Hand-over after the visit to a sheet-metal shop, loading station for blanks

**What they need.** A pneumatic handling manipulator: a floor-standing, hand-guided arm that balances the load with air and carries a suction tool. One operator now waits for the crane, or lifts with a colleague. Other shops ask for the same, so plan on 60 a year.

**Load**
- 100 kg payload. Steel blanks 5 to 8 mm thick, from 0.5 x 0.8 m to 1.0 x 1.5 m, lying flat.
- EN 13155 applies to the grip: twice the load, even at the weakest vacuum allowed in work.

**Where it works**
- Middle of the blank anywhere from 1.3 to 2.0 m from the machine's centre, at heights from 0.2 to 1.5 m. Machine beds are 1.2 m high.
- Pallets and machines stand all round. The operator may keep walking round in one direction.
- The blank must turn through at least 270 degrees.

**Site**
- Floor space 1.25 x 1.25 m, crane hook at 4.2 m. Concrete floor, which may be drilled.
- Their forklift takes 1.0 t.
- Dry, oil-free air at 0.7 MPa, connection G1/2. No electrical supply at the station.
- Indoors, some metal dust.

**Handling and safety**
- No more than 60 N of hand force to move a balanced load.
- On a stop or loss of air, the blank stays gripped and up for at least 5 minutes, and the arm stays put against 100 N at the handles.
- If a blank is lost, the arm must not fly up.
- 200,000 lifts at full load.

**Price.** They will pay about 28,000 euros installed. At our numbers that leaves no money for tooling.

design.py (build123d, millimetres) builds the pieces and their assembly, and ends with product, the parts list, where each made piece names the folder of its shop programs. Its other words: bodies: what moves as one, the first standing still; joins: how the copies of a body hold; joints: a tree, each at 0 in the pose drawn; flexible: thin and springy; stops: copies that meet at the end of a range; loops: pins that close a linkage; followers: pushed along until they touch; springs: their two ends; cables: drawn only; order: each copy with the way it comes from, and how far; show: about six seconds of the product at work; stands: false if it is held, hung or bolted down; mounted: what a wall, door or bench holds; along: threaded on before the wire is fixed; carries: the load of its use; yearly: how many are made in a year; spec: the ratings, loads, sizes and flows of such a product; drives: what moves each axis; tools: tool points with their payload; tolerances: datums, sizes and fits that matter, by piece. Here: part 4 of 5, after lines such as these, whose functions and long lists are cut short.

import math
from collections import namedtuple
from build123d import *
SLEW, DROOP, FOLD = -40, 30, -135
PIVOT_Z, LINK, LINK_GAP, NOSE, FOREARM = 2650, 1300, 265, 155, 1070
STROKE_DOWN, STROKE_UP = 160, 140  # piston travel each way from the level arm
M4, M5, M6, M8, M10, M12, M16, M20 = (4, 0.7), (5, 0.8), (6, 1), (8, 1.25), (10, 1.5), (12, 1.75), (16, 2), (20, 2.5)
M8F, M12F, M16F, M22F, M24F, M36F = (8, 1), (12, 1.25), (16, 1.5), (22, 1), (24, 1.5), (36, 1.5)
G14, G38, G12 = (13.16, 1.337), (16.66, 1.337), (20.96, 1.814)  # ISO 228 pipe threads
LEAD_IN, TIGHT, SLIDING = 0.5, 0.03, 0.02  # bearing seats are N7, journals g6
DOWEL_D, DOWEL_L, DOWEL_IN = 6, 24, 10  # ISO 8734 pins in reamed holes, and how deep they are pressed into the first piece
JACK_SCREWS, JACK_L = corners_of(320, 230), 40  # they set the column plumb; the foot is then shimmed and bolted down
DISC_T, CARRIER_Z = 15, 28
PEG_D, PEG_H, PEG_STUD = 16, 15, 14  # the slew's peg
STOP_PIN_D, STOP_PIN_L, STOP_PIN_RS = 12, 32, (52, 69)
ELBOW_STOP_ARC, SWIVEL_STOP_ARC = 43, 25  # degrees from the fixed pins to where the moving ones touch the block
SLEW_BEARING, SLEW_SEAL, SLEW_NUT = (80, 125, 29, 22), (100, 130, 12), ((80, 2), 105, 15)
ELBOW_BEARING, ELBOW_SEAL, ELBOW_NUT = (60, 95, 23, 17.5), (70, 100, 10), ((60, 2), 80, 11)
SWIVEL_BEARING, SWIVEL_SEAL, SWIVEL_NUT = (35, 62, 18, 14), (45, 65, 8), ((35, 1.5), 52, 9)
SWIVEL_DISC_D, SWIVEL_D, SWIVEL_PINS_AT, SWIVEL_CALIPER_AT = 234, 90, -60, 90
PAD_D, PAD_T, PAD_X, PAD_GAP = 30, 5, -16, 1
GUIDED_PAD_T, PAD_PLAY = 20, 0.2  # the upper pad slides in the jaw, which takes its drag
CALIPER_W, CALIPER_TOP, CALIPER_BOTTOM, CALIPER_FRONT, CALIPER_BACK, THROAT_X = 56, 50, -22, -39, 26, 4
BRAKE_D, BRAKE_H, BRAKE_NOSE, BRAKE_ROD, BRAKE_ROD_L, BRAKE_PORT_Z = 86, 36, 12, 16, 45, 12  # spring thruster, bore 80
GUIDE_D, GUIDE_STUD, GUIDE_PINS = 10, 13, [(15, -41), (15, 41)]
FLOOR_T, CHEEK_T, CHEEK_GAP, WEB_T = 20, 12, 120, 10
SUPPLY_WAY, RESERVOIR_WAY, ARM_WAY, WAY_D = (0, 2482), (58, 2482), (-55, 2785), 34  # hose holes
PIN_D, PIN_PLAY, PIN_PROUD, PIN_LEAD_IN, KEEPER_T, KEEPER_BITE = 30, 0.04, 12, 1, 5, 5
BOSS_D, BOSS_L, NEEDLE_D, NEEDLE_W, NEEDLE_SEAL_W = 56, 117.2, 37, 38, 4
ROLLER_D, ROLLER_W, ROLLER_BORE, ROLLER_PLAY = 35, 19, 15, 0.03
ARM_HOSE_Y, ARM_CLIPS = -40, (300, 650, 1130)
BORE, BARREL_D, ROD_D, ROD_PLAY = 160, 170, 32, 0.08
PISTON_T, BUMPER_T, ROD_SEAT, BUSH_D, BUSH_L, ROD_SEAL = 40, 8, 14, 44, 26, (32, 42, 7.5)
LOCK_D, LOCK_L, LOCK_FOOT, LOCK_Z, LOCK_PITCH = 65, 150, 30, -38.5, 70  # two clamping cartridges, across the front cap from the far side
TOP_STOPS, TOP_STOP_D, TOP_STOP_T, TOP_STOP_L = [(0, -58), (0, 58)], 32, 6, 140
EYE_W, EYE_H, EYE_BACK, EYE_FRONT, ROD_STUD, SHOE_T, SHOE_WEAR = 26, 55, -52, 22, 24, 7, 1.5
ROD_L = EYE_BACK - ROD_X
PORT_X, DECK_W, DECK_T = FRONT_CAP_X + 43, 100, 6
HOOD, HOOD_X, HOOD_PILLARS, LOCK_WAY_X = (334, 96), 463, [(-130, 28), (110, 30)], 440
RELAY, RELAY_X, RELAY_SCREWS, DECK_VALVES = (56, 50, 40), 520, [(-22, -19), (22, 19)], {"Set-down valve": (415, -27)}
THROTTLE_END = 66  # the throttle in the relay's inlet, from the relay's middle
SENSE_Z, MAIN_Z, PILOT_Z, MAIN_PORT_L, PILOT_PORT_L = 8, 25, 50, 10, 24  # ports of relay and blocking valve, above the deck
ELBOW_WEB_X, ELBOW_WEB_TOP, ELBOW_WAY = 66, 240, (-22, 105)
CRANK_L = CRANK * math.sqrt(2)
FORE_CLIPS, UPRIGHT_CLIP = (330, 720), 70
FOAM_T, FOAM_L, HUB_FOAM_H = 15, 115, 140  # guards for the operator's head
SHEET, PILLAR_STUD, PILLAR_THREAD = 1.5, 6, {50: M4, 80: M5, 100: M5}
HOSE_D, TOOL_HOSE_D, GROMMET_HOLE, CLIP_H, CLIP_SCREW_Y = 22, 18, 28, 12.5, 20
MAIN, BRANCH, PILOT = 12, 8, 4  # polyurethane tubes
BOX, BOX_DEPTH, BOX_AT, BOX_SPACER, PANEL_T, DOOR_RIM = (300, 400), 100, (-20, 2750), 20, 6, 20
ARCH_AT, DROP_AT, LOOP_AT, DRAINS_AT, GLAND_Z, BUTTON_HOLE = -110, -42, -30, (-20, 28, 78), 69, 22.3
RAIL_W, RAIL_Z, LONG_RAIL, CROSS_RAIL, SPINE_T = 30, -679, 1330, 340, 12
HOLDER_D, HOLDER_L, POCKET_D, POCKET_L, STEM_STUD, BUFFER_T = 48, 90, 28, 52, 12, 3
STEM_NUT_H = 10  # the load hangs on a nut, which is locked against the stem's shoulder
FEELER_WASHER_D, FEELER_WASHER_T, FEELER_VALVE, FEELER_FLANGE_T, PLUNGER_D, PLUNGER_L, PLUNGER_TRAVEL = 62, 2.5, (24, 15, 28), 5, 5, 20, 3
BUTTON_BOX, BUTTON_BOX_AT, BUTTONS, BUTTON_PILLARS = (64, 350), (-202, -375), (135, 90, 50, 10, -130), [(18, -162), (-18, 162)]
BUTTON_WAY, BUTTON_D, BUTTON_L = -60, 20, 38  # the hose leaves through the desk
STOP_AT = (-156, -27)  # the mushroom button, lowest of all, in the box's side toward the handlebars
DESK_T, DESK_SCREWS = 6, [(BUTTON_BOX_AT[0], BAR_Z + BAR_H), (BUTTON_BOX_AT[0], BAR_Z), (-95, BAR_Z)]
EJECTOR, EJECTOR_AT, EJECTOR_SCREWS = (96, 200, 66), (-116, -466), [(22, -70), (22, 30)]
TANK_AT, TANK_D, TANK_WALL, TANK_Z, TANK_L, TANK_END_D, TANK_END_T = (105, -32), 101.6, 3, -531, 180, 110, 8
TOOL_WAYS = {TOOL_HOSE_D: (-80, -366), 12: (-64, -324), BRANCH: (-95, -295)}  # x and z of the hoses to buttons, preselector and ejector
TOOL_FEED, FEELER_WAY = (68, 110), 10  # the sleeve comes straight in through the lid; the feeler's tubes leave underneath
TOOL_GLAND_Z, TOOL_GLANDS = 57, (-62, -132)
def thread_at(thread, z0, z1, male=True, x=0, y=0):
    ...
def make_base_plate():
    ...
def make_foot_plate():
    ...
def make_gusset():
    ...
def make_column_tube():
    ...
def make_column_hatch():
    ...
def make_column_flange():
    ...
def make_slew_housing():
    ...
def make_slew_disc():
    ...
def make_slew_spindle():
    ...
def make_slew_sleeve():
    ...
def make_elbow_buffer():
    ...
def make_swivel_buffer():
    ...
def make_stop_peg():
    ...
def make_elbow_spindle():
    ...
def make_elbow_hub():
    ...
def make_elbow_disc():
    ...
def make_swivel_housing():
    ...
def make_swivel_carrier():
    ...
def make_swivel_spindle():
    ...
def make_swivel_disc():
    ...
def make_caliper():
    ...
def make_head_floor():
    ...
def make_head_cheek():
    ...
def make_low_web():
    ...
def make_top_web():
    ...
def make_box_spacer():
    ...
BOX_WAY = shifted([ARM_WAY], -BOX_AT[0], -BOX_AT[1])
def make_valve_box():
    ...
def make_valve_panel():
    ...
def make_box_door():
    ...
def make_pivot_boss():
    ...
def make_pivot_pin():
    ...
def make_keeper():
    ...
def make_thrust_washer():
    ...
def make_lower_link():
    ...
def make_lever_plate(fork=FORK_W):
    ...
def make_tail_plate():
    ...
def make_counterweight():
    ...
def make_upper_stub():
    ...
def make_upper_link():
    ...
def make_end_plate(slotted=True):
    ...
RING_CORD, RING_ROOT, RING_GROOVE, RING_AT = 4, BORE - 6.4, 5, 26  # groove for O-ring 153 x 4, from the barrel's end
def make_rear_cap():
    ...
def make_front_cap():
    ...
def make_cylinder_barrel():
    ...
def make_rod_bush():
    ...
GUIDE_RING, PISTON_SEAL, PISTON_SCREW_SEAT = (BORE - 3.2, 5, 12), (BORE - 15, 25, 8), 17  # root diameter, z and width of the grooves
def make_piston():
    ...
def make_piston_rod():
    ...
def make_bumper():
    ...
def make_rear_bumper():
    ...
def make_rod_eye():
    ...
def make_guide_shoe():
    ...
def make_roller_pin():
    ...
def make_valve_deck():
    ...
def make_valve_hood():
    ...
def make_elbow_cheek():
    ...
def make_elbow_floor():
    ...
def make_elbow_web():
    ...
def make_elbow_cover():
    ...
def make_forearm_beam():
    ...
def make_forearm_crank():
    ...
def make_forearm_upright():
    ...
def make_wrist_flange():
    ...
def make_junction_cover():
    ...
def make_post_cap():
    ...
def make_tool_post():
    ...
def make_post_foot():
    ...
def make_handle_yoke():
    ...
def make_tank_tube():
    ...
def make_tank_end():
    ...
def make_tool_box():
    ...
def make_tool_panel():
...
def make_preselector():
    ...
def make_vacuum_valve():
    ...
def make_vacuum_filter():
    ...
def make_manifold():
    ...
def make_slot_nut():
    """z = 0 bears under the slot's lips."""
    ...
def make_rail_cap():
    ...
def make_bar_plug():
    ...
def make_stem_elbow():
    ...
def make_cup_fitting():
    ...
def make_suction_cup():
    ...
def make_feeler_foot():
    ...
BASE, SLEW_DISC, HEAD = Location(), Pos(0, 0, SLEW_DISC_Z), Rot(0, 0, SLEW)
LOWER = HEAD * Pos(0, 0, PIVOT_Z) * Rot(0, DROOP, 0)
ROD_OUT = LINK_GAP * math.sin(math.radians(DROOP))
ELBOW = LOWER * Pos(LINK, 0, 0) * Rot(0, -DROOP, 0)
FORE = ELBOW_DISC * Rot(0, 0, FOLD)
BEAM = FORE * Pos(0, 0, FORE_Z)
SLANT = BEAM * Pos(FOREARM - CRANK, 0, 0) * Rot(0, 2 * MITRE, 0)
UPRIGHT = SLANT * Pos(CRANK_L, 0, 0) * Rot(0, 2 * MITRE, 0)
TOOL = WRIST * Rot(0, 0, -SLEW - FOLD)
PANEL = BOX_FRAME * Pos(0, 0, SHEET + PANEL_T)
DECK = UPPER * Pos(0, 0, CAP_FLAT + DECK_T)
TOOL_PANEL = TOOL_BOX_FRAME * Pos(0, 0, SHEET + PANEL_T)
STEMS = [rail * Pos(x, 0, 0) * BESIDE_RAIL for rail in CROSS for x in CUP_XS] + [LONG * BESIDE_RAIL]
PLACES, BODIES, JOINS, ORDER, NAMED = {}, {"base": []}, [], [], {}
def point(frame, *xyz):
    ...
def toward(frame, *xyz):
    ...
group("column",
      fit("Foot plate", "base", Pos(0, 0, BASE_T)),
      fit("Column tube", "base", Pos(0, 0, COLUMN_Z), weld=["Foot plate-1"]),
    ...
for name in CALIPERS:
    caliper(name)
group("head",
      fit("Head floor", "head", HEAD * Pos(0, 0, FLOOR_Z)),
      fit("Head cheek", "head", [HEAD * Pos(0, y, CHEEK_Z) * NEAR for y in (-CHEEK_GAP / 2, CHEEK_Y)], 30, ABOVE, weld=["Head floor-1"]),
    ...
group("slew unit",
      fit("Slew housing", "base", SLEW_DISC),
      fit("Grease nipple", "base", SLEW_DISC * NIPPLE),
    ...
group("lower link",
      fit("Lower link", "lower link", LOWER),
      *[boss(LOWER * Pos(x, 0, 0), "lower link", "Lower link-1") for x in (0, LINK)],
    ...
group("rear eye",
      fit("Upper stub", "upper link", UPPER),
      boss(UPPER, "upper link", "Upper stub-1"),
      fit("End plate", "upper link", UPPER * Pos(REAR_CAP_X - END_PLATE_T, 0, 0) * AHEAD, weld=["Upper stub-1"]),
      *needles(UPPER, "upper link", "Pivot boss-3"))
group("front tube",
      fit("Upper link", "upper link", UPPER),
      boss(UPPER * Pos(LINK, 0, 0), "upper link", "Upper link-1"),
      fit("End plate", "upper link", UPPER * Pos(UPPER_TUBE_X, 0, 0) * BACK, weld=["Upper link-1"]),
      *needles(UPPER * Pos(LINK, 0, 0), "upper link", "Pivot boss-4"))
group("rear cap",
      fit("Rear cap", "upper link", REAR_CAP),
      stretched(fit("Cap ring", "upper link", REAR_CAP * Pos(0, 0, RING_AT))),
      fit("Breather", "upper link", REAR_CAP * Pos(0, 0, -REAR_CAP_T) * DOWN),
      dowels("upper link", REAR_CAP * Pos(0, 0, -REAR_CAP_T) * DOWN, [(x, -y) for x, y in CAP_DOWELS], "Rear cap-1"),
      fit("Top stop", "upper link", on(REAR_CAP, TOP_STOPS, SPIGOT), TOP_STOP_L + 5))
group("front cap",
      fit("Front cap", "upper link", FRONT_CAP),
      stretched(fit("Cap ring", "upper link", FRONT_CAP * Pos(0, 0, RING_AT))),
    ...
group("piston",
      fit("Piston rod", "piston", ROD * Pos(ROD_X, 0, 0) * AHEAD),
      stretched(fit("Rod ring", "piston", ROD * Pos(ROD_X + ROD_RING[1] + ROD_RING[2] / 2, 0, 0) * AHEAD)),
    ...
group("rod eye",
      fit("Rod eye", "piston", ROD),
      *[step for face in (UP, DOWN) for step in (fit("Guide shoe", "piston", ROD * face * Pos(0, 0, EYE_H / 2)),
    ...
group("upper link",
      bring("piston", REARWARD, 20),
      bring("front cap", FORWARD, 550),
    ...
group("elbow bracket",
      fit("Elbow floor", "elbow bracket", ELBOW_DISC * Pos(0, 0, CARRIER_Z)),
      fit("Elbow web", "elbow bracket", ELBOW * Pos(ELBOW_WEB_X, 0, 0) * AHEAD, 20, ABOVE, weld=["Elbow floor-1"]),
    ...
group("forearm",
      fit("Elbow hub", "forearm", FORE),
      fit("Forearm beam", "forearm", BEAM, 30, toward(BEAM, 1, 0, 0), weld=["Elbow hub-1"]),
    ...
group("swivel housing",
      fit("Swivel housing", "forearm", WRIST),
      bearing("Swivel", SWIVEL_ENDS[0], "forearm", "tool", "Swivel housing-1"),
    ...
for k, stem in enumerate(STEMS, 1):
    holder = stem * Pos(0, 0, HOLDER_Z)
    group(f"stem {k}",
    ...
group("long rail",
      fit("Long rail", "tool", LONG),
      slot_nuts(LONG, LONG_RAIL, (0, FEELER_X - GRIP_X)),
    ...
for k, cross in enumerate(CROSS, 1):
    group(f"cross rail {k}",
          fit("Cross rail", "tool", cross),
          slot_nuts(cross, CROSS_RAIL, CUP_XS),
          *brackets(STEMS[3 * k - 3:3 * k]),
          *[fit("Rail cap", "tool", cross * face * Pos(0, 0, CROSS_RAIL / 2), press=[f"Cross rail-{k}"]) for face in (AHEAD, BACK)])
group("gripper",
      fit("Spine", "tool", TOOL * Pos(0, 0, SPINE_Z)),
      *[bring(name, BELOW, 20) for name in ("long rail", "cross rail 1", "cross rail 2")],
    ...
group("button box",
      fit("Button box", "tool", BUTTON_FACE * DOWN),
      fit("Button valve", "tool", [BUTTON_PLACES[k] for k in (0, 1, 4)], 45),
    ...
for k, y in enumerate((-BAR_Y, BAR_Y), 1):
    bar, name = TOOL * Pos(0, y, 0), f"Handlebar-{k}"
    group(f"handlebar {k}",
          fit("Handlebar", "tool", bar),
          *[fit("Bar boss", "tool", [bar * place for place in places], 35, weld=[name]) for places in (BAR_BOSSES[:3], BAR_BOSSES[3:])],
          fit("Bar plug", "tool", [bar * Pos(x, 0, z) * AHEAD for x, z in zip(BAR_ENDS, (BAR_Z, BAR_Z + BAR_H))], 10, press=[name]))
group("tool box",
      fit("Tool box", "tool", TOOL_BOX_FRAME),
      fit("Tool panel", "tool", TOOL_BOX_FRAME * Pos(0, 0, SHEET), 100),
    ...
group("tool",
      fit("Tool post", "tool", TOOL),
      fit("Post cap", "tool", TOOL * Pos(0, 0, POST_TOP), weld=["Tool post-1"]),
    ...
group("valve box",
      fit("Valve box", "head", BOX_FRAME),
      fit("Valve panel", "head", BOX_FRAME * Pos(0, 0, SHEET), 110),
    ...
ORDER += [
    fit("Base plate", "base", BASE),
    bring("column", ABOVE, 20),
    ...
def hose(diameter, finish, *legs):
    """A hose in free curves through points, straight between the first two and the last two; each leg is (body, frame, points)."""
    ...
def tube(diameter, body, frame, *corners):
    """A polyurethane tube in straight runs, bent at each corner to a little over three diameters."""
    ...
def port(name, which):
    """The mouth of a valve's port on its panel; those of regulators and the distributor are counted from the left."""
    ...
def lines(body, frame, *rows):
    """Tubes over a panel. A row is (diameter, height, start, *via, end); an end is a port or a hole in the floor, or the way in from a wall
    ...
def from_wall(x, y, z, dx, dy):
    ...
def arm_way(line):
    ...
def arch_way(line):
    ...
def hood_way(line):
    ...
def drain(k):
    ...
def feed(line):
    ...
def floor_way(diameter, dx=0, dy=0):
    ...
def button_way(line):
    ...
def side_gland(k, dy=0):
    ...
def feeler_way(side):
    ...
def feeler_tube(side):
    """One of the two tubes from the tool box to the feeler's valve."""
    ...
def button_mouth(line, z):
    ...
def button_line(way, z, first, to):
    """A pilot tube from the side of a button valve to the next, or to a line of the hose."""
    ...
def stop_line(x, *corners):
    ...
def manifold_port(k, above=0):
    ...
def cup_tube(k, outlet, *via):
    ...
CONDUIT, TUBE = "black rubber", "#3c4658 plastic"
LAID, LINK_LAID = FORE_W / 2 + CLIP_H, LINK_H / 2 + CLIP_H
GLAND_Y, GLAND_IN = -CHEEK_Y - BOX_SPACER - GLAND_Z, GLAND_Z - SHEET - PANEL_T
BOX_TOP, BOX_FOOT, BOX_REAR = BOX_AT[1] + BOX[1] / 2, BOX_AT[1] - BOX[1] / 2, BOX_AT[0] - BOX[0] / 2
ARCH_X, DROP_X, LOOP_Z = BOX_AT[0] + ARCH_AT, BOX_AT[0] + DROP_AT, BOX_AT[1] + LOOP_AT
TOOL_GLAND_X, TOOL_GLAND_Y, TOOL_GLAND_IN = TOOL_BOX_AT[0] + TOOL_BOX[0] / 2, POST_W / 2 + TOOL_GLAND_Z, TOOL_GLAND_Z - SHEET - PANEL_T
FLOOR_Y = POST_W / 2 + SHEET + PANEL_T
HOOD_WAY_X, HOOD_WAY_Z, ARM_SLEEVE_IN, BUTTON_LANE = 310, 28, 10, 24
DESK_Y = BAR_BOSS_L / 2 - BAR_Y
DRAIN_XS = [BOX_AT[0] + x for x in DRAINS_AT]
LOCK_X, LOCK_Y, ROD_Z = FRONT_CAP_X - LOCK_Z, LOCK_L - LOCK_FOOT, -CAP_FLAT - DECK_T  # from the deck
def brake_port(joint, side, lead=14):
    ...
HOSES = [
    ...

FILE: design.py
    hose(BRANCH, CONDUIT, ("head", HEAD, [(DRAIN_XS[0], GLAND_Y, BOX_FOOT + 1), (DRAIN_XS[0], GLAND_Y, BOX_FOOT - 18), (-43, -162, 2519), (-78, -176, 2482), (-73, -188, 2463)]), brake_port("slew", -1, 10)),
    hose(BRANCH, CONDUIT, ("head", HEAD, [(DRAIN_XS[1], GLAND_Y, BOX_FOOT + 1), (DRAIN_XS[1], GLAND_Y, BOX_FOOT - 18), (21, -141, 2498), (48, -108, 2478), (RESERVOIR_WAY[0], -72, RESERVOIR_WAY[1] - 8),
                                          (RESERVOIR_WAY[0], 0, RESERVOIR_WAY[1] - 8), (RESERVOIR_WAY[0], 72, RESERVOIR_WAY[1] - 8), (84, 135, 2462), (86, 178, 2456)]), brake_port("far slew", -1, 10)),
    # the arch over the head, with the relay's supply and pilot, the guard and permit lines, and the rod locks' air
    hose(HOSE_D, CONDUIT, ("head", HEAD, [(ARCH_X, GLAND_Y, BOX_TOP - 1), (ARCH_X, GLAND_Y, BOX_TOP + 25), (-122, -140, 3075), (-50, -96, 3152), (60, -50, 3125)]),
         ("upper link", DECK, [(135, -18, 84), (240, 0, 32), (288, 0, HOOD_WAY_Z), (HOOD_WAY_X, 0, HOOD_WAY_Z)])),
    # under the hood
    tube(MAIN, "upper link", DECK, hood_way("supply")[0], (RELAY_X - THROTTLE_END, 0, MAIN_Z)),
    tube(MAIN, "upper link", DECK, (RELAY_X + RELAY[0] / 2 + MAIN_PORT_L, 0, MAIN_Z), (PORT_X - PILOT_PORT_L - 6, 0, MAIN_Z)),
    tube(PILOT, "upper link", DECK, *hood_way("lock"), (400, 28, SENSE_Z), (LOCK_WAY_X, 28, SENSE_Z), (LOCK_WAY_X, 80, SENSE_Z), (LOCK_X, LOCK_Y + 25, ROD_Z), (LOCK_X, LOCK_Y, ROD_Z)),
    tube(PILOT, "upper link", DECK, *[(LOCK_X + x, LOCK_Y + y, ROD_Z - 16) for x, y in ((0, 0), (0, 25), (LOCK_PITCH, 25), (LOCK_PITCH, 0))]),  # on to the second lock
    tube(PILOT, "upper link", DECK, *hood_way("pilot"), (385, 0, PILOT_Z), (RELAY_X - PILOT_PORT_L, 0, PILOT_Z)),
    *lines("upper link", DECK,
           (PILOT, 55, hood_way("guard"), (370, -14), port("Set-down valve", "in")),
           (PILOT, 47, hood_way("permit"), (365, -27), port("Set-down valve", "out")),
           (PILOT, 56, port("Set-down valve", "through"), (470, -36), (540, -36), from_wall(PORT_X - PILOT_PORT_L, 0, PILOT_Z, -22, 0)),
           (PILOT, 47, port("Set-down valve", "sense"), (462, -33), [*from_wall(PORT_X - PILOT_PORT_L, 0, SENSE_Z, -18, 0), (555, -33, SENSE_Z), (485, -33, SENSE_Z)])),
    # the sleeve from the valve box to the tool box, with the supply and the permit, brake, run and load lines
    hose(HOSE_D, CONDUIT, ("head", PANEL, [(*BOX_WAY[0], ARM_SLEEVE_IN)]), ("head", HEAD, [(ARM_WAY[0], -62, ARM_WAY[1]), (-31, -6, 2782), (24, 18, 2760)]),
         ("lower link", LOWER, [(168, -39, 55), *[(x, ARM_HOSE_Y, LINK_LAID) for x in (ARM_CLIPS[0] - 30, *ARM_CLIPS, ARM_CLIPS[-1] + 20)], (1232, -39, 59)]),
         ("elbow bracket", ELBOW, [(ELBOW_WEB_X + WEB_T / 2, *ELBOW_WAY), (140, -23, 104), (212, -42, 58), (243, -88, 5), (228, -128, -55)]),
         ("forearm", FORE, [(90, 122, -40), (160, 70, -56), (205, -3, -87), (193, -65, -148), (140, -58, -225), (99, 8, -264), (58, 84, -274), (36, 133, -225), (50, 129, -160), (116, 60, -119), (202, 0, -114)]),
         ("forearm", BEAM, [*[(x, 0, LAID) for x in (FORE_CLIPS[0] - 30, *FORE_CLIPS, FORE_CLIPS[-1] + 20)], (788, 0, LAID + 4), (871, 0, LAID - 1)]),
         ("forearm", SLANT, [(70, 0, LAID + 1), (CRANK_L / 2, 0, LAID), (223, 0, 54), (321, 0, 56)]),
         ("forearm", UPRIGHT, [(UPRIGHT_CLIP - 10, 0, LAID), (UPRIGHT_CLIP + 12, 0, LAID), (122, 0, 58), (168, -4, 81), (238, -50, 131)]),
         ("tool", TOOL, [(-157, 138, 36), (-189, 241, 4), (-181, 288, -53), (-138, 288, -97)]),
         ("tool", TOOL_PANEL, [(*TOOL_FEED, z) for z in (200, 98, 80)])),
    hose(BRANCH, CONDUIT, ("elbow bracket", ELBOW, [(192, -33, 76), (196, -14, 72), (212, 44, 49), (222, 105, 48), (241, 118, 23), (258, 101, 6)]), brake_port("elbow", 1)),
    # on the tool: swivel brake, blow-off, buttons, vacuum
    hose(TOOL_HOSE_D, CONDUIT, ("tool", TOOL, [(TOOL_GLAND_X - 1, TOOL_GLAND_Y, TOOL_GLANDS[1]), (TOOL_GLAND_X + 18, TOOL_GLAND_Y, TOOL_GLANDS[1]), (162, 59, -117), (179, -34, -74), (193, -238, -97), (188, -293, -31), (171, -266, 41), (126, -116, 58)]),
         brake_port("swivel", 1, 20)),  # the depth of this loop is the slack for the swivel's range
    hose(TOOL_HOSE_D, CONDUIT, ("tool", TOOL, [(TOOL_GLAND_X - 1, TOOL_GLAND_Y, TOOL_GLANDS[0]), (TOOL_GLAND_X + 25, TOOL_GLAND_Y, TOOL_GLANDS[0]), (195, 58, -88), (246, 25, -185), (222, -15, -275),
                                               (155, TANK_AT[1], -313), (TANK_AT[0] + 30, TANK_AT[1], -313)])),
    hose(TOOL_HOSE_D, CONDUIT, ("tool", TOOL, [(DESK_WAY[0], DESK_Y - 2, DESK_WAY[1]), (DESK_WAY[0], DESK_Y + 22, DESK_WAY[1]), (DESK_WAY[0], -58, -396), (-204, -79, -283), (-203, -100, -200),
                                               (-165, -102, -162), (-116, -93, -167), (-84, -83, -219), (-91, -77, -301), (-91, -48, -348),
                                               (TOOL_WAYS[TOOL_HOSE_D][0], 8, TOOL_WAYS[TOOL_HOSE_D][1]), (TOOL_WAYS[TOOL_HOSE_D][0], FLOOR_Y, TOOL_WAYS[TOOL_HOSE_D][1])])),
    tube(12, "tool", TOOL, *[(x, y, TOOL_WAYS[12][1]) for x, y in ((TOOL_WAYS[12][0], FLOOR_Y), (TOOL_WAYS[12][0], -52), (-20, -52))]),
    tube(BRANCH, "tool", TOOL, *[(x, y, TOOL_WAYS[BRANCH][1]) for x, y in ((TOOL_WAYS[BRANCH][0], FLOOR_Y), (TOOL_WAYS[BRANCH][0], -5), (-135, -70), (-135, -165))], (-135, -165, EJECTOR_AT[1] + EJECTOR[1] / 2)),
    hose(TOOL_HOSE_D, CONDUIT, ("tool", TOOL, [(TANK_AT[0], TANK_AT[1], -247), (103, -35, -237), (70, -56, -184), (15, -94, -143), (-36, -114, -163), (-58, -117, -254), (-38, -116, -360), (5, -135, -465), (26, -172, -550),
                                               (6, -187, -626), (-44, -188, -648), (-98, -188, -624), (-120, -188, -606)])),
    hose(8, TUBE, ("tool", TOOL, [(TANK_AT[0], TANK_AT[1] + 36, -556), (TANK_AT[0] - 1, 16, -556), (101, 44, -568), manifold_port(1, 3), manifold_port(1)])),
    cup_tube(1, 0, (70, 29, -579), (60, -20, -578), (56, -100, -590), (56, -215, -622)),
    cup_tube(2, 2, (134, 30, -578), (156, -20, -574), (166, -100, -590), (174, -218, -622)),
    cup_tube(3, 7, (168, 66, -577), (210, 20, -570), (262, -100, -590), (292, -218, -622)),
    cup_tube(4, 6, (130, 103, -580), (146, 150, -588), (160, 215, -620)),
    cup_tube(5, 5, (88, 103, -580), (70, 150, -588), (48, 215, -620)),
    cup_tube(6, 4, (55, 92, -580), (0, 135, -588), (-67, 212, -620)),
    cup_tube(7, 3, (162, 43, -583), (188, 8, -599), (176, -25, -621)),
    feeler_tube(-1), feeler_tube(1),
    # in the valve box
    *lines("head", PANEL,
           # either inlet, filter, check valve, distributor, reservoir
           (MAIN, 76, from_wall(1 - BOX[0] / 2, LOOP_AT, GLAND_IN, 18, 0), (-98, 2), port("Shuttle valve", "column")),
           (MAIN, 84, from_wall(DROP_AT, BOX[1] / 2 - 12, GLAND_IN, 0, -20), port("Shuttle valve", "ceiling")),
           (MAIN, 89, port("Shuttle valve", "out"), port("Filter regulator", 0)),
           (MAIN, 89, port("Filter regulator", 1), port("Check valve", "in")),
           (MAIN, 79, port("Check valve", "out"), port("Distributor", 2)),
           (MAIN, 89, port("Distributor", 3), drain(2)),
           # supply of the relay, the tool, both regulators and the guard; port 0 is plugged
           (MAIN, 79, port("Distributor", 4), (-94, 72), arch_way("supply")),
           (BRANCH, 66, port("Distributor", 5), arm_way("supply")),
           (PILOT, 69, port("Distributor", 6), port("Empty regulator", 0)),
           (PILOT, 62, port("Distributor", 7), port("Load regulator", 0)),
           (PILOT, 52, port("Distributor", 1), port("Supply guard", "in")),
           # the guard feels the line ahead of the check valve, and feeds the blocking valve's pilot and the brake valve
           (PILOT, 88, port("Check valve", "tap"), port("Supply guard", "pilot")),
           (PILOT, 77, port("Supply guard", "deck"), (-66, 174), arch_way("guard")),
           (PILOT, 47, port("Supply guard", "brakes"), port("Brake valve", "in")),
           # balance: regulators and load line to the selector, and on to the relay
           (PILOT, 70, port("Empty regulator", 1), port("Selector valve", "empty")),
           (PILOT, 62, port("Load regulator", 1), port("Selector valve", "load")),
           (PILOT, 47, arm_way("load"), port("Selector valve", "pilot")),
           (PILOT, 79, port("Selector valve", "out"), (0, 138), arch_way("pilot")),
           # the run line opens the brake valve, whose air releases the rod locks and the brakes; the permit line passes through
           (PILOT, 47, arm_way("run"), (12, 82), port("Brake valve", "pilot")),
           (PILOT, 49, port("Brake valve", "lock"), (-126, 158), arch_way("lock")),
           (PILOT, 47, port("Brake valve", "arm"), arm_way("brake")),
           (BRANCH, 62, port("Brake valve", "slew"), (-22, -78), drain(0)),
           (BRANCH, 63, port("Brake valve", "far slew"), (52, -102), drain(1)),
           (PILOT, 30, arch_way("permit"), arm_way("permit"))),
    # in the tool box
    tube(BRANCH, "tool", TOOL_PANEL, feed("supply"), port("Tee block", "in")),
    *lines("tool", TOOL_PANEL,
           # supply of the valves and the buttons; grip button, grip valve, ejector
           (BRANCH, 61, port("Tee block", "grip"), port("Grip valve", "in")),
           (PILOT, 47, port("Tee block", "part"), port("Part valve", "in")),
           (PILOT, 47, port("Tee block", "load"), port("Load valve", "in")),
           (PILOT, 52, port("Tee block", "buttons"), button_way("supply")),
           (PILOT, 47, button_way("grip"), port("Grip valve", "set")),
           (BRANCH, 61, port("Grip valve", "out"), floor_way(BRANCH)),
           # vacuum to the part valve, which works the indicator and, through the preselector, sets the load valve; load line through the feeler's valve
           (PILOT, 46, side_gland(0, -2.5), port("Part valve", "vacuum")),
           (PILOT, 52, port("Part valve", "indicator"), button_way("indicator")),
           (PILOT, 52, port("Part valve", "set"), floor_way(12, -2.5)),
           (PILOT, 57, floor_way(12, 2.5), port("Load valve", "set")),
           (PILOT, 57, port("Load valve", "loaded"), feeler_way(-1)),
           (PILOT, 66, feeler_way(1), (18, -84), (78, 58), (88, 94), feed("load")),
           # the run line passes the gate while there is vacuum or no load; brake air from the arm to the swivel
           (PILOT, 56, port("Part valve", "gate"), (-10, 106), port("Vacuum gate", "vacuum")),
           (PILOT, 57, port("Load valve", "empty"), port("Vacuum gate", "empty")),
           (PILOT, 47, button_way("run"), (-24, -6), port("Vacuum gate", "in")),
           (PILOT, 62, port("Vacuum gate", "out"), (80, 98), feed("run")),
           (PILOT, 66, feed("brake"), (4, 110), side_gland(1)),
           # both release buttons reset the load valve; with the permit line they reset the grip valve and blow off
           (PILOT, 47, button_way("upper"), port("Release valve", "upper")),
           (PILOT, 63, button_way("lower"), port("Release valve", "lower")),
           (PILOT, 47, port("Release valve", "load"), (-60, -2), port("Load valve", "reset")),
           (PILOT, 47, port("Release valve", "permit"), port("Permit valve", "in")),
           (PILOT, 66, feed("permit"), port("Permit valve", "permit")),
           (PILOT, 62, port("Permit valve", "reset"), port("Grip valve", "reset")),
           (PILOT, 47, port("Permit valve", "blow-off"), (-60, 124), side_gland(0, 2.5))),
    # in the button box, from the top: release, grip, brake, indicator, release and stop
    stop_line(-14, *button_mouth("supply", STOP_AT[1])),
    stop_line(-19, (-BUTTON_LANE, BUTTON_WAY, STOP_AT[1]), *[(x, BUTTONS[2], STOP_AT[1]) for x in (-BUTTON_LANE, -BUTTON_D / 2)]),
    button_line(-1, -33, 2, 1), button_line(-1, -27, 1, 0), button_line(-1, -15, 2, 4), button_line(-1, -21, 3, "indicator"),
    button_line(1, -15, 0, "upper"), button_line(1, -21, 1, "grip"), button_line(1, -34, 2, "run"), button_line(1, -27, 4, "lower")]


def copies(piece, shape):
    return [place * shape for place in PLACES[piece]]


if __name__ == "__main__":
    assembly = Compound(children=[
        *copies("Base plate", make_base_plate()),  # Base plate
        *copies("Foot plate", make_foot_plate()),  # Foot plate
        *copies("Column tube", make_column_tube()),  # Column tube
        *copies("Column hatch", make_column_hatch()),  # Column hatch
        *copies("Gusset", make_gusset()),  # Gusset
        *copies("Column flange", make_column_flange()),  # Column flange
        *copies("Slew housing", make_slew_housing()),  # Slew housing
        *copies("Slew disc", make_slew_disc()),  # Slew disc
        *copies("Slew spindle", make_slew_spindle()),  # Slew spindle
        *copies("Stop peg", make_stop_peg()),  # Stop peg
        *copies("Caliper", make_caliper()),  # Caliper
        *copies("Head floor", make_head_floor()),  # Head floor
        *copies("Head cheek", make_head_cheek()),  # Head cheek
        *copies("Low web", make_low_web()),  # Low web
        *copies("Top web", make_top_web()),  # Top web
        *copies("Box spacer", make_box_spacer()),  # Box spacer
        *copies("Valve box", make_valve_box()),  # Valve box
        *copies("Valve panel", make_valve_panel()),  # Valve panel
        *copies("Box door", make_box_door()),  # Box door
        *copies("Pivot boss", make_pivot_boss()),  # Pivot boss
        *copies("Pivot pin", make_pivot_pin()),  # Pivot pin
        *copies("Keeper", make_keeper()),  # Keeper
        *copies("Thrust washer", make_thrust_washer()),  # Thrust washer
        *copies("Lower link", make_lower_link()),  # Lower link
        *copies("Lever plate", make_lever_plate()),  # Lever plate
        *copies("Tail plate", make_tail_plate()),  # Tail plate
        *copies("Counterweight", make_counterweight()),  # Counterweight
        *copies("Upper stub", make_upper_stub()),  # Upper stub
        *copies("Upper link", make_upper_link()),  # Upper link
        *copies("End plate", make_end_plate()),  # End plate
        *copies("Rear cap", make_rear_cap()),  # Rear cap
        *copies("Front cap", make_front_cap()),  # Front cap
        *copies("Cylinder barrel", make_cylinder_barrel()),  # Cylinder barrel
        *copies("Rod bush", make_rod_bush()),  # Rod bush
        *copies("Piston", make_piston()),  # Piston
        *copies("Piston rod", make_piston_rod()),  # Piston rod
        *copies("Bumper", make_bumper()),  # Bumper
        *copies("Rod eye", make_rod_eye()),  # Rod eye
        *copies("Guide shoe", make_guide_shoe()),  # Guide shoe
        *copies("Roller pin", make_roller_pin()),  # Roller pin
        *copies("Valve deck", make_valve_deck()),  # Valve deck
        *copies("Valve hood", make_valve_hood()),  # Valve hood
        *copies("Elbow floor", make_elbow_floor()),  # Elbow floor
        *copies("Elbow web", make_elbow_web()),  # Elbow web
        *copies("Elbow cheek", make_elbow_cheek()),  # Elbow cheek
        *copies("Elbow cover", make_elbow_cover()),  # Elbow cover
        *copies("Elbow spindle", make_elbow_spindle()),  # Elbow spindle
        *copies("Elbow hub", make_elbow_hub()),  # Elbow hub
        *copies("Elbow disc", make_elbow_disc()),  # Elbow disc
        *copies("Forearm beam", make_forearm_beam()),  # Forearm beam
        *copies("Forearm crank", make_forearm_crank()),  # Forearm crank
        *copies("Forearm upright", make_forearm_upright()),  # Forearm upright
        *copies("Wrist flange", make_wrist_flange()),  # Wrist flange
        *copies("Junction cover", make_junction_cover()),  # Junction cover
        *copies("Swivel housing", make_swivel_housing()),  # Swivel housing
        *copies("Swivel carrier", make_swivel_carrier()),  # Swivel carrier
        *copies("Swivel spindle", make_swivel_spindle()),  # Swivel spindle
        *copies("Swivel disc", make_swivel_disc()),  # Swivel disc
        *copies("Tool post", make_tool_post()),  # Tool post
        *copies("Post cap", make_post_cap()),  # Post cap
        *copies("Post foot", make_post_foot()),  # Post foot
        *copies("Tank end", make_tank_end()),  # Tank end
        *copies("Tank tube", make_tank_tube()),  # Tank tube
        *copies("Handle yoke", make_handle_yoke()),  # Handle yoke
        *copies("Tool panel", make_tool_panel()),  # Tool panel
        *copies("Tool box", make_tool_box()),  # Tool box
        *copies("Tool lid", make_tool_lid()),  # Tool lid
        *copies("Handlebar", make_handlebar()),  # Handlebar
        *copies("Bar boss", make_bar_boss()),  # Bar boss
        *copies("Handle desk", make_handle_desk()),  # Handle desk
        *copies("Button box", make_button_box()),  # Button box
        *copies("Spine", make_spine()),  # Spine
        *copies("Long rail", make_long_rail()),  # Long rail
        *copies("Cross rail", make_cross_rail()),  # Cross rail
        *copies("Rail stop", make_rail_stop()),  # Rail stop
        *copies("Stem bracket", make_stem_bracket()),  # Stem bracket
        *copies("Stem sleeve", make_stem_sleeve()),  # Stem sleeve
        *copies("Stem", make_stem()),  # Stem
        *copies("Cup holder", make_cup_holder()),  # Cup holder
        *copies("Stem spring", make_stem_spring()),  # Stem spring
        *copies("Stem buffer", make_stem_buffer()),  # Stem buffer
        *copies("Feeler guide", make_feeler_guide()),  # Feeler guide
        *copies("Feeler rod", make_feeler_rod()),  # Feeler rod
        *copies("Feeler washer", make_feeler_washer()),  # Feeler washer
        *copies("Slew sleeve", make_slew_sleeve()),  # Slew sleeve
        *copies("Elbow buffer", make_elbow_buffer()),  # Elbow buffer
        *copies("Swivel buffer", make_swivel_buffer()),  # Swivel buffer
        *copies("Rear bumper", make_rear_bumper()),  # Rear bumper
        *copies("Air inlet", make_air_inlet()),  # Air inlet
        *copies("Rod lock", make_rod_lock()),  # Rod lock
        *copies("Top stop", make_top_stop()),  # Top stop
        *copies("Dowel", make_dowel(DOWEL_D, DOWEL_L)),  # Dowel
        *copies("Stop pin", make_dowel(STOP_PIN_D, STOP_PIN_L)),  # Stop pin
        *copies("Grease nipple", make_nipple()),  # Grease nipple

        *copies("Spindle elbow", make_spindle_elbow()),  # Spindle elbow
        *copies("Union rotor", make_union_rotor()),  # Union rotor
        *copies("Union body", make_union_body()),  # Union body
        *copies("Brake pad", make_brake_pad(PAD_T)),  # Brake pad
        *copies("Guided pad", make_brake_pad(GUIDED_PAD_T)),  # Guided pad
        *copies("Brake cylinder", make_brake_cylinder()),  # Brake cylinder
        *copies("Brake rod", make_brake_rod()),  # Brake rod
        *copies("Guide pin", make_guide_pin()),  # Guide pin
        *copies("Hub plug", make_set_screw()),  # Hub plug
        *copies("Hub cap", make_hub_cap()),  # Hub cap
        *copies("Hub pad", make_hub_pad()),  # Hub pad
        *copies("Forearm pad", make_forearm_pad()),  # Forearm pad
        *copies("Needle bearing", make_ring(PIN_D, NEEDLE_D, NEEDLE_W, LEAD_IN)),  # Needle bearing
        *copies("Needle seal", make_ring(PIN_D - 0.2, NEEDLE_D + 0.2, NEEDLE_SEAL_W, LEAD_IN)),  # Needle seal
        *copies("Track roller", make_ring(ROLLER_BORE, ROLLER_D, ROLLER_W, LEAD_IN)),  # Track roller
        *copies("Roller clip", make_e_clip()),  # Roller clip
        *copies("Cap ring", make_o_ring(153, RING_CORD)),  # Cap ring
        *copies("Rod ring", make_o_ring(26.5, 3)),  # Rod ring
        *copies("Rod seal", make_ring(ROD_D - 1.2, ROD_SEAL[1], ROD_SEAL[2] - 0.5, 1.2)),  # Rod seal
        *copies("Piston seal", make_ring(PISTON_SEAL[0], BORE + 1.8, PISTON_SEAL[2] - 0.5, 2)),  # Piston seal
        *copies("Guide ring", make_ring(GUIDE_RING[0], BORE - 0.1, GUIDE_RING[2] - 0.2)),  # Guide ring
        *copies("Breather", make_silencer()),  # Breather
        *copies("Foot bolt", make_bolt(20, 50, 12.5)),  # Foot bolt
        *copies("Jack screw", make_bolt(12, JACK_L, 7.5)),  # Jack screw
        *copies("Nut M12", make_nut(12, 18, 10.8)),  # Nut M12
        *copies("Foot washer", make_ring(21, 37, 3)),  # Foot washer
        *copies("Blocking valve", make_blocking_valve()),  # Blocking valve
        *copies("Set-down valve", make_valve("Set-down valve")),  # Set-down valve
        *copies("Supply guard", make_valve("Supply guard")),  # Supply guard
        *copies("Shuttle valve", make_valve("Shuttle valve")),  # Shuttle valve
        *copies("Check valve", make_valve("Check valve")),  # Check valve
        *copies("Selector valve", make_valve("Selector valve")),  # Selector valve
        *copies("Brake valve", make_valve("Brake valve")),  # Brake valve
        *copies("Tee block", make_valve("Tee block")),  # Tee block
        *copies("Grip valve", make_valve("Grip valve")),  # Grip valve
        *copies("Release valve", make_valve("Release valve")),  # Release valve
        *copies("Part valve", make_valve("Part valve")),  # Part valve
        *copies("Permit valve", make_valve("Permit valve")),  # Permit valve
        *copies("Load valve", make_valve("Load valve")),  # Load valve
        *copies("Vacuum gate", make_valve("Vacuum gate")),  # Vacuum gate
        *copies("Filter regulator", make_regulator(88, 80)),  # Filter regulator
        *copies("Empty regulator", make_regulator(88)),  # Empty regulator
        *copies("Load regulator", make_regulator(122)),  # Load regulator
        *copies("Relay valve", make_relay()),  # Relay valve
        *copies("Reservoir", make_reservoir()),  # Reservoir
        *copies("Hose clip", make_hose_clip()),  # Hose clip
        *copies("Grommet 22", make_grommet(22)),  # Grommet 22
        *copies("Grommet 18", make_grommet(18)),  # Grommet 18
        *copies("Grommet 12", make_grommet(12)),  # Grommet 12
        *copies("Grommet 8", make_grommet(8)),  # Grommet 8
        *copies("Desk grommet", make_grommet(TOOL_HOSE_D, DESK_T)),  # Desk grommet
        *copies("Blind grommet", make_blind_grommet()),  # Blind grommet
        *copies("Drop coupling", make_drop_coupling()),  # Drop coupling
        *copies("Ring nut", make_ring(M22F[0], 28, 5)),  # Ring nut
        *copies("Button valve", make_button()),  # Button valve
        *copies("Latching button valve", make_button()),  # Latching button valve
        *copies("Vacuum indicator", make_button()),  # Vacuum indicator
        *copies("Stop valve", make_stop_button()),  # Stop valve
        *copies("Ejector", make_ejector()),  # Ejector
        *copies("Preselector", make_preselector()),  # Preselector
        *copies("Vacuum valve", make_vacuum_valve()),  # Vacuum valve
        *copies("Vacuum filter", make_vacuum_filter()),  # Vacuum filter
        *copies("Manifold", make_manifold()),  # Manifold
        *copies("Slot nut", make_slot_nut()),  # Slot nut
        *copies("Rail cap", make_rail_cap()),  # Rail cap
        *copies("Bar plug", make_bar_plug()),  # Bar plug
        *copies("Stem elbow", make_stem_elbow()),  # Stem elbow
        *copies("Stem nut", make_nut(G14[0], 22, STEM_NUT_H)),  # Stem nut
        *copies("Cup fitting", make_cup_fitting()),  # Cup fitting
        *copies("Suction cup", make_suction_cup()),  # Suction cup
        *copies("Feeler valve", make_feeler_valve()),  # Feeler valve
        *copies("Feeler plunger", make_dowel(PLUNGER_D, PLUNGER_L)),  # Feeler plunger
        *copies("Feeler foot", make_feeler_foot()),  # Feeler foot
        *copies("Slew bearing cone", make_cone(SLEW_BEARING)),  # Slew bearing cone
        *copies("Slew bearing cup", make_cup_ring(SLEW_BEARING)),  # Slew bearing cup
        *copies("Slew seal", make_lip_seal(SLEW_SEAL)),  # Slew seal
        *copies("Slew locknut", make_locknut(SLEW_NUT)),  # Slew locknut
        *copies("Elbow bearing cone", make_cone(ELBOW_BEARING)),  # Elbow bearing cone
        *copies("Elbow bearing cup", make_cup_ring(ELBOW_BEARING)),  # Elbow bearing cup
        *copies("Elbow seal", make_lip_seal(ELBOW_SEAL)),  # Elbow seal
        *copies("Elbow locknut", make_locknut(ELBOW_NUT)),  # Elbow locknut
        *copies("Swivel bearing cone", make_cone(SWIVEL_BEARING)),  # Swivel bearing cone
        *copies("Swivel bearing cup", make_cup_ring(SWIVEL_BEARING)),  # Swivel bearing cup
        *copies("Swivel seal", make_lip_seal(SWIVEL_SEAL)),  # Swivel seal
        *copies("Swivel locknut", make_locknut(SWIVEL_NUT)),  # Swivel locknut
        *copies("Pillar 50", make_pillar(50)),  # Pillar 50
        *copies("Pillar 80", make_pillar(80)),  # Pillar 80
        *copies("Pillar 100", make_pillar(100)),  # Pillar 100
        *copies("Button screw M4x8", make_button_screw(4, 8)),  # Button screw M4x8
        *copies("Button screw M5x10", make_button_screw(5, 10)),  # Button screw M5x10
        *copies("Screw M4x30", make_cap_screw(4, 30)),  # Screw M4x30
        *copies("Screw M4x45", make_cap_screw(4, 45)),  # Screw M4x45
        *copies("Screw M5x12", make_cap_screw(5, 12)),  # Screw M5x12
        *copies("Screw M5x20", make_cap_screw(5, 20)),  # Screw M5x20
        *copies("Screw M5x35", make_cap_screw(5, 35)),  # Screw M5x35
        *copies("Screw M5x40", make_cap_screw(5, 40)),  # Screw M5x40
        *copies("Screw M6x14", make_cap_screw(6, 14)),  # Screw M6x14
        *copies("Screw M6x16", make_cap_screw(6, 16)),  # Screw M6x16
        *copies("Screw M6x20", make_cap_screw(6, 20)),  # Screw M6x20
        *copies("Screw M6x35", make_cap_screw(6, 35)),  # Screw M6x35
        *copies("Screw M6x55", make_cap_screw(6, 55)),  # Screw M6x55
        *copies("Screw M6x60", make_cap_screw(6, 60)),  # Screw M6x60
        *copies("Screw M8x16", make_cap_screw(8, 16)),  # Screw M8x16
        *copies("Screw M8x20", make_cap_screw(8, 20)),  # Screw M8x20
        *copies("Screw M8x35", make_cap_screw(8, 35)),  # Screw M8x35
        *copies("Screw M8x40", make_cap_screw(8, 40)),  # Screw M8x40
        *copies("Screw M10x25", make_cap_screw(10, 25)),  # Screw M10x25
        *copies("Screw M10x30", make_cap_screw(10, 30)),  # Screw M10x30
        *copies("Screw M10x35", make_cap_screw(10, 35)),  # Screw M10x35
        *copies("Screw M12x30", make_cap_screw(12, 30)),  # Screw M12x30
        *copies("Screw M12x35", make_cap_screw(12, 35)),  # Screw M12x35
        *copies("Screw M16x30", make_cap_screw(16, 30)),  # Screw M16x30
        *copies("Screw M16x40", make_cap_screw(16, 40)),  # Screw M16x40
        *copies("Sunk screw M4x12", make_sunk_screw(4, 12)),  # Sunk screw M4x12
        *copies("Sunk screw M5x25", make_sunk_screw(5, 25)),  # Sunk screw M5x25
        *copies("Sunk screw M6x16", make_sunk_screw(6, 16)),  # Sunk screw M6x16
        *copies("Sunk screw M6x25", make_sunk_screw(6, 25)),  # Sunk screw M6x25
    ])

# ================================================================ product
S235, S355, DC01, C45 = "mild steel S235", "structural steel S355", "steel DC01", "steel C45"
ALUMINIUM, STAINLESS = "aluminium 6061-T6", "stainless steel 304"
WHITE, BLACK, RUBBER, STEEL = "#e6e6e2 paint", "#141414 paint", "black rubber", "steel"
BRAKE_UNIT = "brake thruster, spring-applied 2400 N, air-released from 0.55 MPa, bore 80, stroke 5, nose M36x1.5"
FEELER_UNIT = "3/2 plunger valve, normally open, 2 N, with mounting flange"
CUP_UNIT = "flat suction cup 100, NBR bonded on an aluminium G1/4 fitting"
SCREW_STANDARD = {"Screw": "ISO4762", "Sunk screw": "ISO10642", "Button screw": "ISO7380"}
SUPPLY_MPA, PAYLOAD_KG, BRAKE_NEWTONS = 0.7, 100, 2400
PULL = SUPPLY_MPA * math.pi / 4 * (BORE**2 - ROD_D**2)


def made(name, material, finish, **more):
    return name, {"folder": name.lower().replace(" ", "_"), "material": material, "finish": finish, **more}


def bought(name, finish, grams, *threads):
    return {"bought": name, "finish": finish, "grams": grams, **({"threads": list(threads)} if threads else {})}


def lip_seal(seal, grams):
    return {**bought("rotary shaft seal {} x {} x {}, NBR".format(*seal), RUBBER, grams), "material": "rubber NBR"}


def locknut(size, nut, grams):
    return bought(f"locknut {size} with locking screw", STEEL, grams, thread_at(nut[0], 0, nut[2], False))


def pillar(length):
    thread = PILLAR_THREAD[length]
    return bought(f"hexagon spacer M{thread[0]} x {length}, male and female", "zinc steel", round(0.4 * length), thread_at(thread, 0, -PILLAR_STUD), thread_at(thread, length, length - 12, False))


def valve(name, grams=220):
    return bought(name, "#55585c plastic", grams)


def hinge(name, parent, child, frame, axis, **more):
    return {"name": name, "type": "hinge", "on": parent, "moves": child, "at": point(frame, 0, 0, 0), "axis": toward(frame, *axis), **more}


def slide(name, parent, child, frame, axis, travel, **more):
    return {"name": name, "type": "slide", "on": parent, "moves": child, "at": point(frame, 0, 0, 0), "axis": toward(frame, *axis), "range": travel, **more}


def stroke(lift):
    """How far the rod is drawn in when the arm is lifted by this angle."""
    return round(ROD_OUT - LINK_GAP * math.sin(math.radians(DROOP - lift)), 1)


def stops(joint, travel, low, high):
    return [{"joint": joint, "at": at, "between": pair} for at, pair in zip(travel, (low, high))]


LIFT_RANGE = [DROOP - math.degrees(math.asin(STROKE_DOWN / LINK_GAP)), DROOP + math.degrees(math.asin(STROKE_UP / LINK_GAP))]
PISTON_RANGE = [ROD_OUT - STROKE_DOWN, ROD_OUT + STROKE_UP]
ELBOW_SWING = 180 - ELBOW_STOP_ARC
ELBOW_RANGE = [-ELBOW_SWING - FOLD, ELBOW_SWING - FOLD]
SWIVEL_TO_STOP = (SWIVEL_CALIPER_AT + 180 + SLEW + FOLD - SWIVEL_PINS_AT) % 360
SWIVEL_RANGE = [SWIVEL_TO_STOP - 360 + SWIVEL_STOP_ARC, SWIVEL_TO_STOP - SWIVEL_STOP_ARC]
BRAKES = [("slew", "head", "Slew disc-1"), ("far slew", "head", "Slew disc-1"), ("elbow", "elbow bracket", "Elbow disc-1"), ("swivel", "forearm", "Swivel disc-1")]
CUPS = list(enumerate(STEMS, 1))

product = {
    "name": "Pneumatic handling manipulator with suction tool",
    "yearly": 60,
    "pieces": {**dict([
        made("Base plate", S235, WHITE),
        made("Foot plate", S355, WHITE),
        made("Column tube", S355, WHITE),
        made("Column hatch", DC01, WHITE),
        made("Gusset", S355, WHITE),
        made("Column flange", S355, WHITE),
        made("Slew housing", S355, BLACK),
        made("Slew disc", S355, BLACK),  # the pads' track is masked
        made("Slew spindle", C45, "blackened steel"),
        made("Stop peg", "alloy steel 42CrMo4", "blackened steel", threads=[thread_at(M12F, -PEG_STUD, -2)]),
        made("Caliper", ALUMINIUM, "#1c1c1e paint"),
        made("Head floor", S355, WHITE),
        made("Head cheek", S355, WHITE),
        made("Low web", S355, WHITE),
        made("Top web", S355, WHITE),
        made("Box spacer", S355, "zinc steel"),
        made("Valve box", DC01, WHITE),
        made("Valve panel", "aluminium 5052-H32", "aluminium"),
        made("Box door", DC01, WHITE),
        made("Pivot boss", S355, WHITE),
        made("Pivot pin", "case-hardening steel 16MnCr5", "steel"),
        made("Keeper", S355, "zinc steel"),
        made("Thrust washer", "phosphor bronze", "bronze"),
        made("Lower link", S355, WHITE),
        made("Lever plate", "wear steel 450 HB", WHITE),
        made("Tail plate", S355, WHITE),
        made("Counterweight", S235, WHITE),
        made("Upper stub", S355, WHITE),
        made("Upper link", S355, WHITE),
        made("End plate", S355, WHITE),
        made("Rear cap", ALUMINIUM, "aluminium"),
        made("Front cap", ALUMINIUM, "aluminium"),
        made("Cylinder barrel", ALUMINIUM, "polished aluminium"),
        made("Rod bush", "phosphor bronze", "bronze"),
        made("Piston", ALUMINIUM, "aluminium"),
        made("Piston rod", C45, "chrome", threads=[thread_at(M16F, ROD_L + 3, ROD_L + ROD_STUD)]),
        made("Bumper", "rubber NBR", RUBBER),
        made("Rod eye", C45, "blackened steel", threads=[{**thread_at(M16F, 0, 0, False), "from": [EYE_BACK, 0, 0], "to": [EYE_BACK + ROD_STUD + 3, 0, 0]}]),
        made("Guide shoe", "acetal (POM)", "white plastic"),
        made("Roller pin", "alloy steel 42CrMo4", "steel"),
        made("Valve deck", "aluminium 5052-H32", "aluminium"),
        made("Valve hood", DC01, WHITE),
        made("Elbow floor", S355, WHITE),
        made("Elbow web", S355, WHITE),
        made("Elbow cheek", S355, WHITE),
        made("Elbow cover", S355, WHITE),
        made("Elbow spindle", "alloy steel 42CrMo4", "blackened steel"),  # as sold, 30 HRC: its bending reverses as the forearm swings
        made("Elbow hub", S355, WHITE),
        made("Elbow disc", S355, "blackened steel"),
        made("Forearm beam", S355, WHITE),
        made("Forearm crank", S355, WHITE),
        made("Forearm upright", S355, WHITE),
        made("Wrist flange", S355, WHITE),
        made("Junction cover", DC01, WHITE),
        made("Swivel housing", S355, "zinc steel"),
        made("Swivel carrier", S355, "blackened steel"),
        made("Swivel spindle", C45, "blackened steel"),
        made("Swivel disc", S355, "zinc steel"),
        made("Tool post", S355, WHITE),
        made("Post cap", S355, WHITE),
        made("Post foot", S355, WHITE),
        made("Tank end", S355, WHITE),
        made("Tank tube", S355, WHITE),
        made("Handle yoke", S355, WHITE),
        made("Tool panel", "aluminium 5052-H32", "aluminium"),
        made("Tool box", DC01, WHITE),
        made("Tool lid", DC01, WHITE),
        made("Handlebar", STAINLESS, "stainless steel"),
        made("Bar boss", STAINLESS, "stainless steel"),
        made("Handle desk", "aluminium 5052-H32", "aluminium"),
        made("Button box", DC01, "#bfc1c4 paint"),
        made("Spine", ALUMINIUM, "aluminium"),
        made("Long rail", "aluminium 6063-T6", "aluminium"),
        made("Cross rail", "aluminium 6063-T6", "aluminium"),
        made("Rail stop", "aluminium 5052-H32", "aluminium"),
        made("Stem bracket", ALUMINIUM, "#1c1c1e paint", threads=[thread_at(M24F, 0, RAIL_W, False)]),
        made("Stem sleeve", ALUMINIUM, "aluminium", threads=[thread_at(M24F, 3, RAIL_W)]),
        made("Stem", "stainless steel 303", "stainless steel", threads=[thread_at(G14, STEM_FOOT - STEM_STUD, STEM_FOOT - 2.5), thread_at(G14, STEM_TOP + 2.5, STEM_TOP + STEM_NUT_H + STEM_STUD)]),
        made("Cup holder", ALUMINIUM, "polished aluminium", threads=[thread_at(G14, -HOLDER_L, -POCKET_L, False)]),
        made("Stem spring", "spring steel", "steel"),
        made("Stem buffer", "rubber NBR", RUBBER),
        made("Feeler guide", ALUMINIUM, "aluminium", threads=[thread_at(M24F, 3, RAIL_W)]),
        made("Feeler rod", "stainless steel 303", "stainless steel"),
        made("Feeler washer", STAINLESS, "stainless steel"),
        made("Slew sleeve", C45, "blackened steel"),
        made("Elbow buffer", "rubber NBR", RUBBER),
        made("Swivel buffer", "rubber NBR", RUBBER),
        made("Rear bumper", "rubber NBR", RUBBER),
    ]),
        "Air inlet": bought("self-sealing bulkhead coupling G1/2 with a push-in tail for 12 mm tube", "black plastic", 70, thread_at(G12, 0, -9)),
        "Rod lock": bought("clamping cartridge for a 32 rod, spring-applied, 7500 N, air-released from 0.3 MPa, with a through-feed port", "aluminium", 1600),
        "Top stop": bought("levelling screw M12 x 140 with a 32 steel foot and a hexagon socket", "zinc steel", 145, thread_at(M12, 0, -TOP_STOP_L)),
        "Dowel": bought("hardened dowel pin ISO 8734 6 x 24", STEEL, 5),
        "Stop pin": bought("hardened dowel pin ISO 8734 12 x 32", STEEL, 28),
        "Grease nipple": bought("grease nipple DIN 71412 A, M8x1", "zinc steel", 4, thread_at(M8F, 0, -5.5)),
        "Spindle elbow": bought("extended push-in elbow G1/2 for 12 mm tube", "brass", 110, thread_at(G12, 0, -12)),
        "Union rotor": bought("rotary union G1/2 with a side inlet for 12 mm tube, air, 10 bar", STEEL, 90, thread_at(G12, 0, -12)),
        "Union body": bought("rotary union G1/2 with a side inlet for 12 mm tube, air, 10 bar", "aluminium", 90),
        "Brake pad": bought("brake pad 30 x 5, bonded lining, M8 stud", "#4a4038 plastic", 20, thread_at(M8, 0, -8)),
        "Guided pad": bought("brake pad 30 x 20, lining bonded on a steel plunger, M8 stud", STEEL, 95, thread_at(M8, 0, -8)),
        "Brake cylinder": bought(BRAKE_UNIT, "#2a2b2e paint", 820, thread_at(M36F, 0, -BRAKE_NOSE)),
        "Brake rod": bought(BRAKE_UNIT, STEEL, 65, thread_at(M8, 0, 12, False)),
        "Guide pin": bought("shoulder screw ISO 7379 10 x 50, M8", "blackened steel", 46, thread_at(M8, CALIPER_BOTTOM - CARRIER_Z, CALIPER_BOTTOM - CARRIER_Z - GUIDE_STUD)),
        "Hub plug": {"bought": "ISO4026 M8x10"},
        "Hub cap": {**bought("sealing cap 95 x 10, NBR on a steel core", RUBBER, 70), "material": "rubber NBR"},
        "Hub pad": bought("self-adhesive polyurethane foam 15 thick, cut as a disc and a strip", RUBBER, 180),
        "Forearm pad": bought(f"self-adhesive channel guard for an 80 tube, polyurethane foam, {FOAM_L} long", RUBBER, 50),
        "Needle bearing": bought("drawn cup needle bearing HK3038-ZW, greased", STEEL, 78),
        "Needle seal": {**bought("sealing ring G 30 x 37 x 4 for needle bearings, NBR", RUBBER, 3), "material": "rubber NBR"},
        "Track roller": bought("track roller NATR15-PP", STEEL, 100),
        "Roller clip": {"bought": "DIN6799 12"},
        "Cap ring": {"bought": "ORING 153x4"},
        "Rod ring": {"bought": "ORING 26.5x3"},
        "Rod seal": {**bought("pneumatic rod seal 32 x 42 x 7, low-friction NBR", RUBBER, 4), "material": "rubber NBR"},
        "Piston seal": {**bought("pneumatic piston seal 160 x 145 x 7.5, low-friction NBR", RUBBER, 26), "material": "rubber NBR"},
        "Guide ring": {**bought("split piston guide ring 160 x 12 x 1.55, PTFE band", "#6a5a40 plastic", 17), "material": "PTFE", "flexible": True},
        "Breather": bought("sintered bronze silencer G1/4", "bronze", 12, thread_at(G14, 0, -8)),
        "Foot bolt": {"bought": "ISO4017 M20x50"},
        "Foot washer": {"bought": "ISO7089 M20"},
        "Jack screw": {"bought": f"ISO4017 M12x{JACK_L}"},
        "Nut M12": {"bought": "ISO4032 M12"},
        "Blocking valve": bought("screw-in pilot-operated blocking valve G3/8 with burst check and restricted sensing port, 12 mm push-in, 2000 Nl/min", "aluminium", 220, thread_at(G38, 0, -9)),
        "Set-down valve": valve("3/2 pressure-sensing valve, open below its setting, with a through-feed port, 10 bar"),
        "Supply guard": valve("3/2 pressure-threshold valve, open above 0.6 MPa, with twin outlet, 10 bar"),
        "Shuttle valve": valve("shuttle valve for two supplies, 12 mm push-in, 2500 Nl/min, 10 bar"),
        "Check valve": valve("non-return valve block with an inlet tap, 12 mm push-in, 2500 Nl/min, 10 bar"),
        "Selector valve": valve("3/2 air-piloted selector valve, 10 bar"),
        "Brake valve": valve("3/2 air-piloted valve, normally closed, on a sub-base with four outlets, 10 bar"),
        "Tee block": valve("distributor block with five push-in ports", 120),
        "Grip valve": valve("3/2 air-piloted memory valve, 10 bar"),
        "Release valve": valve("two-hand control block with twin outlet, 10 bar"),
        "Permit valve": valve("AND valve with twin outlet, 10 bar"),
        "Part valve": valve("3/2 vacuum-operated valve, on at -60 kPa and off at -45 kPa, on a sub-base with three outlets"),
        "Load valve": valve("5/2 air-piloted memory valve with dominant reset, 10 bar"),
        "Vacuum gate": valve("3/2 air-piloted valve, normally closed, with an OR element on its pilot, 10 bar"),
        "Filter regulator": bought("filter regulator 5 um, 0.5 to 8 bar, 12 mm push-in, 2500 Nl/min", "black plastic", 420),
        "Empty regulator": bought("precision regulator 0.1 to 8 bar", "black plastic", 420),
        "Load regulator": bought("precision regulator 0.1 to 8 bar, panel knob", "black plastic", 420),
        "Relay valve": bought("air-piloted volume booster 1:1 with adjustable inlet throttle and throttled silencer, 12 mm push-in, 1500 Nl/min", "black plastic", 450),
        "Reservoir": bought("air reservoir 3 l, 11 bar, with feet and drain", WHITE, 2200),
        "Hose clip": bought("P-clip 22 for conduit, PA6", "black plastic", 4),
        **{f"Grommet {d}": {**bought(f"sleeve grommet {d} for a 28 hole", RUBBER, 8), "material": "rubber EPDM"} for d in (22, 18, 12, 8)},
        "Desk grommet": {**bought("sleeve grommet 18 for a 28 hole in 6 mm plate", RUBBER, 9), "material": "rubber EPDM"},
        "Blind grommet": {**bought("blind grommet for a 28 hole", "#a4a6a8 plastic", 4), "material": "rubber EPDM"},
        "Drop coupling": bought("bulkhead swivel quick coupling M22x1", STEEL, 190, thread_at(M22F, 0, -12)),
        "Ring nut": bought("ring nut M22x1", STEEL, 8, thread_at(M22F, 0, 5, False)),
        "Button valve": bought("3/2 push-button valve, 22 mm, with through-feed ports", "black plastic", 45, thread_at(M22F, 0, -12)),
        "Latching button valve": bought("3/2 latching push-button valve, 22 mm, normally open, with through-feed ports", "black plastic", 45, thread_at(M22F, 0, -12)),
        "Vacuum indicator": bought("pneumatic visual indicator, 22 mm", "#8c9094 plastic", 35, thread_at(M22F, 0, -12)),
        "Stop valve": bought("3/2 emergency stop valve, 22 mm, with a latching 40 mm mushroom head", "#8e1c18 plastic", 70, thread_at(M22F, 0, -12)),
        "Ejector": bought("multi-stage vacuum ejector with silencer, -90 kPa, 200 Nl/min", "#d6b414 plastic", 900),
        "Preselector": bought("3/2 valve with a turning knob, 4 mm push-in", "black plastic", 350),
        "Vacuum valve": bought("vacuum non-return and blow-off valve with gauge, G1/2", "#46484c paint", 260, thread_at(G12, 0, -8)),
        "Vacuum filter": bought("vacuum filter G1/2", "black plastic", 90, thread_at(G12, 0, -8)),
        "Manifold": bought("manifold with eight push-in ports", "#1c1c1e paint", 330),
        "Slot nut": bought("slot nut M6 for an 8 mm slot", "zinc steel", 8, thread_at(M6, 1.5, -4.5, False)),
        "Rail cap": bought("profile end cap 30 x 30 with a ribbed peg, PA6", "black plastic", 3),
        "Bar plug": bought("ribbed tube plug 25, PE", "black plastic", 3),
        "Stem elbow": bought("swivelling female push-in elbow G1/4 for 8 mm tube", "#46484c paint", 35, thread_at(G14, 0, 14, False)),
        "Stem nut": bought("hexagon nut G1/4 x 10, 22 across flats", "stainless steel", 22, thread_at(G14, 0, STEM_NUT_H, False)),
        "Cup fitting": bought(CUP_UNIT, "aluminium", 45, thread_at(G14, 0, 10)),
        "Suction cup": bought(CUP_UNIT, RUBBER, 65),
        "Feeler valve": bought(FEELER_UNIT, "aluminium", 45),
        "Feeler plunger": bought(FEELER_UNIT, STEEL, 3),
        "Feeler foot": bought("levelling foot 60, M10", "#9a9c9e plastic", 60, thread_at(M10, 0, 18)),
        "Slew bearing cone": bought("taper roller bearing 32016", STEEL, 850),
        "Slew bearing cup": bought("taper roller bearing 32016", STEEL, 420),
        "Slew seal": lip_seal(SLEW_SEAL, 110),
        "Slew locknut": locknut("KMK 16", SLEW_NUT, 400),
        "Elbow bearing cone": bought("taper roller bearing 32012", STEEL, 390),
        "Elbow bearing cup": bought("taper roller bearing 32012", STEEL, 200),
        "Elbow seal": lip_seal(ELBOW_SEAL, 70),
        "Elbow locknut": locknut("KMK 12", ELBOW_NUT, 170),
        "Swivel bearing cone": bought("taper roller bearing 32007", STEEL, 150),
        "Swivel bearing cup": bought("taper roller bearing 32007", STEEL, 75),
        "Swivel seal": lip_seal(SWIVEL_SEAL, 25),
        "Swivel locknut": locknut("KMK 7", SWIVEL_NUT, 55),
        "Pillar 50": pillar(50),
        "Pillar 80": pillar(80),
        "Pillar 100": pillar(100),
        **{name: {"bought": name.replace(kind, standard)} for name in PLACES for kind, standard in SCREW_STANDARD.items() if name.startswith(kind + " M")}},
    "bodies": BODIES,
    "joins": JOINS,
    # Each of these plates is screwed to its bare housing, hub or cap, and the dowel holes are drilled and reamed through both.
    # The two are match-marked, parted for washing and coating, and stay a pair
    "tolerances": {"together": [["Slew housing", "Slew disc"], ["Swivel housing", "Swivel carrier"], ["Elbow hub", "Elbow disc"], ["Post cap", "Swivel disc"]]},
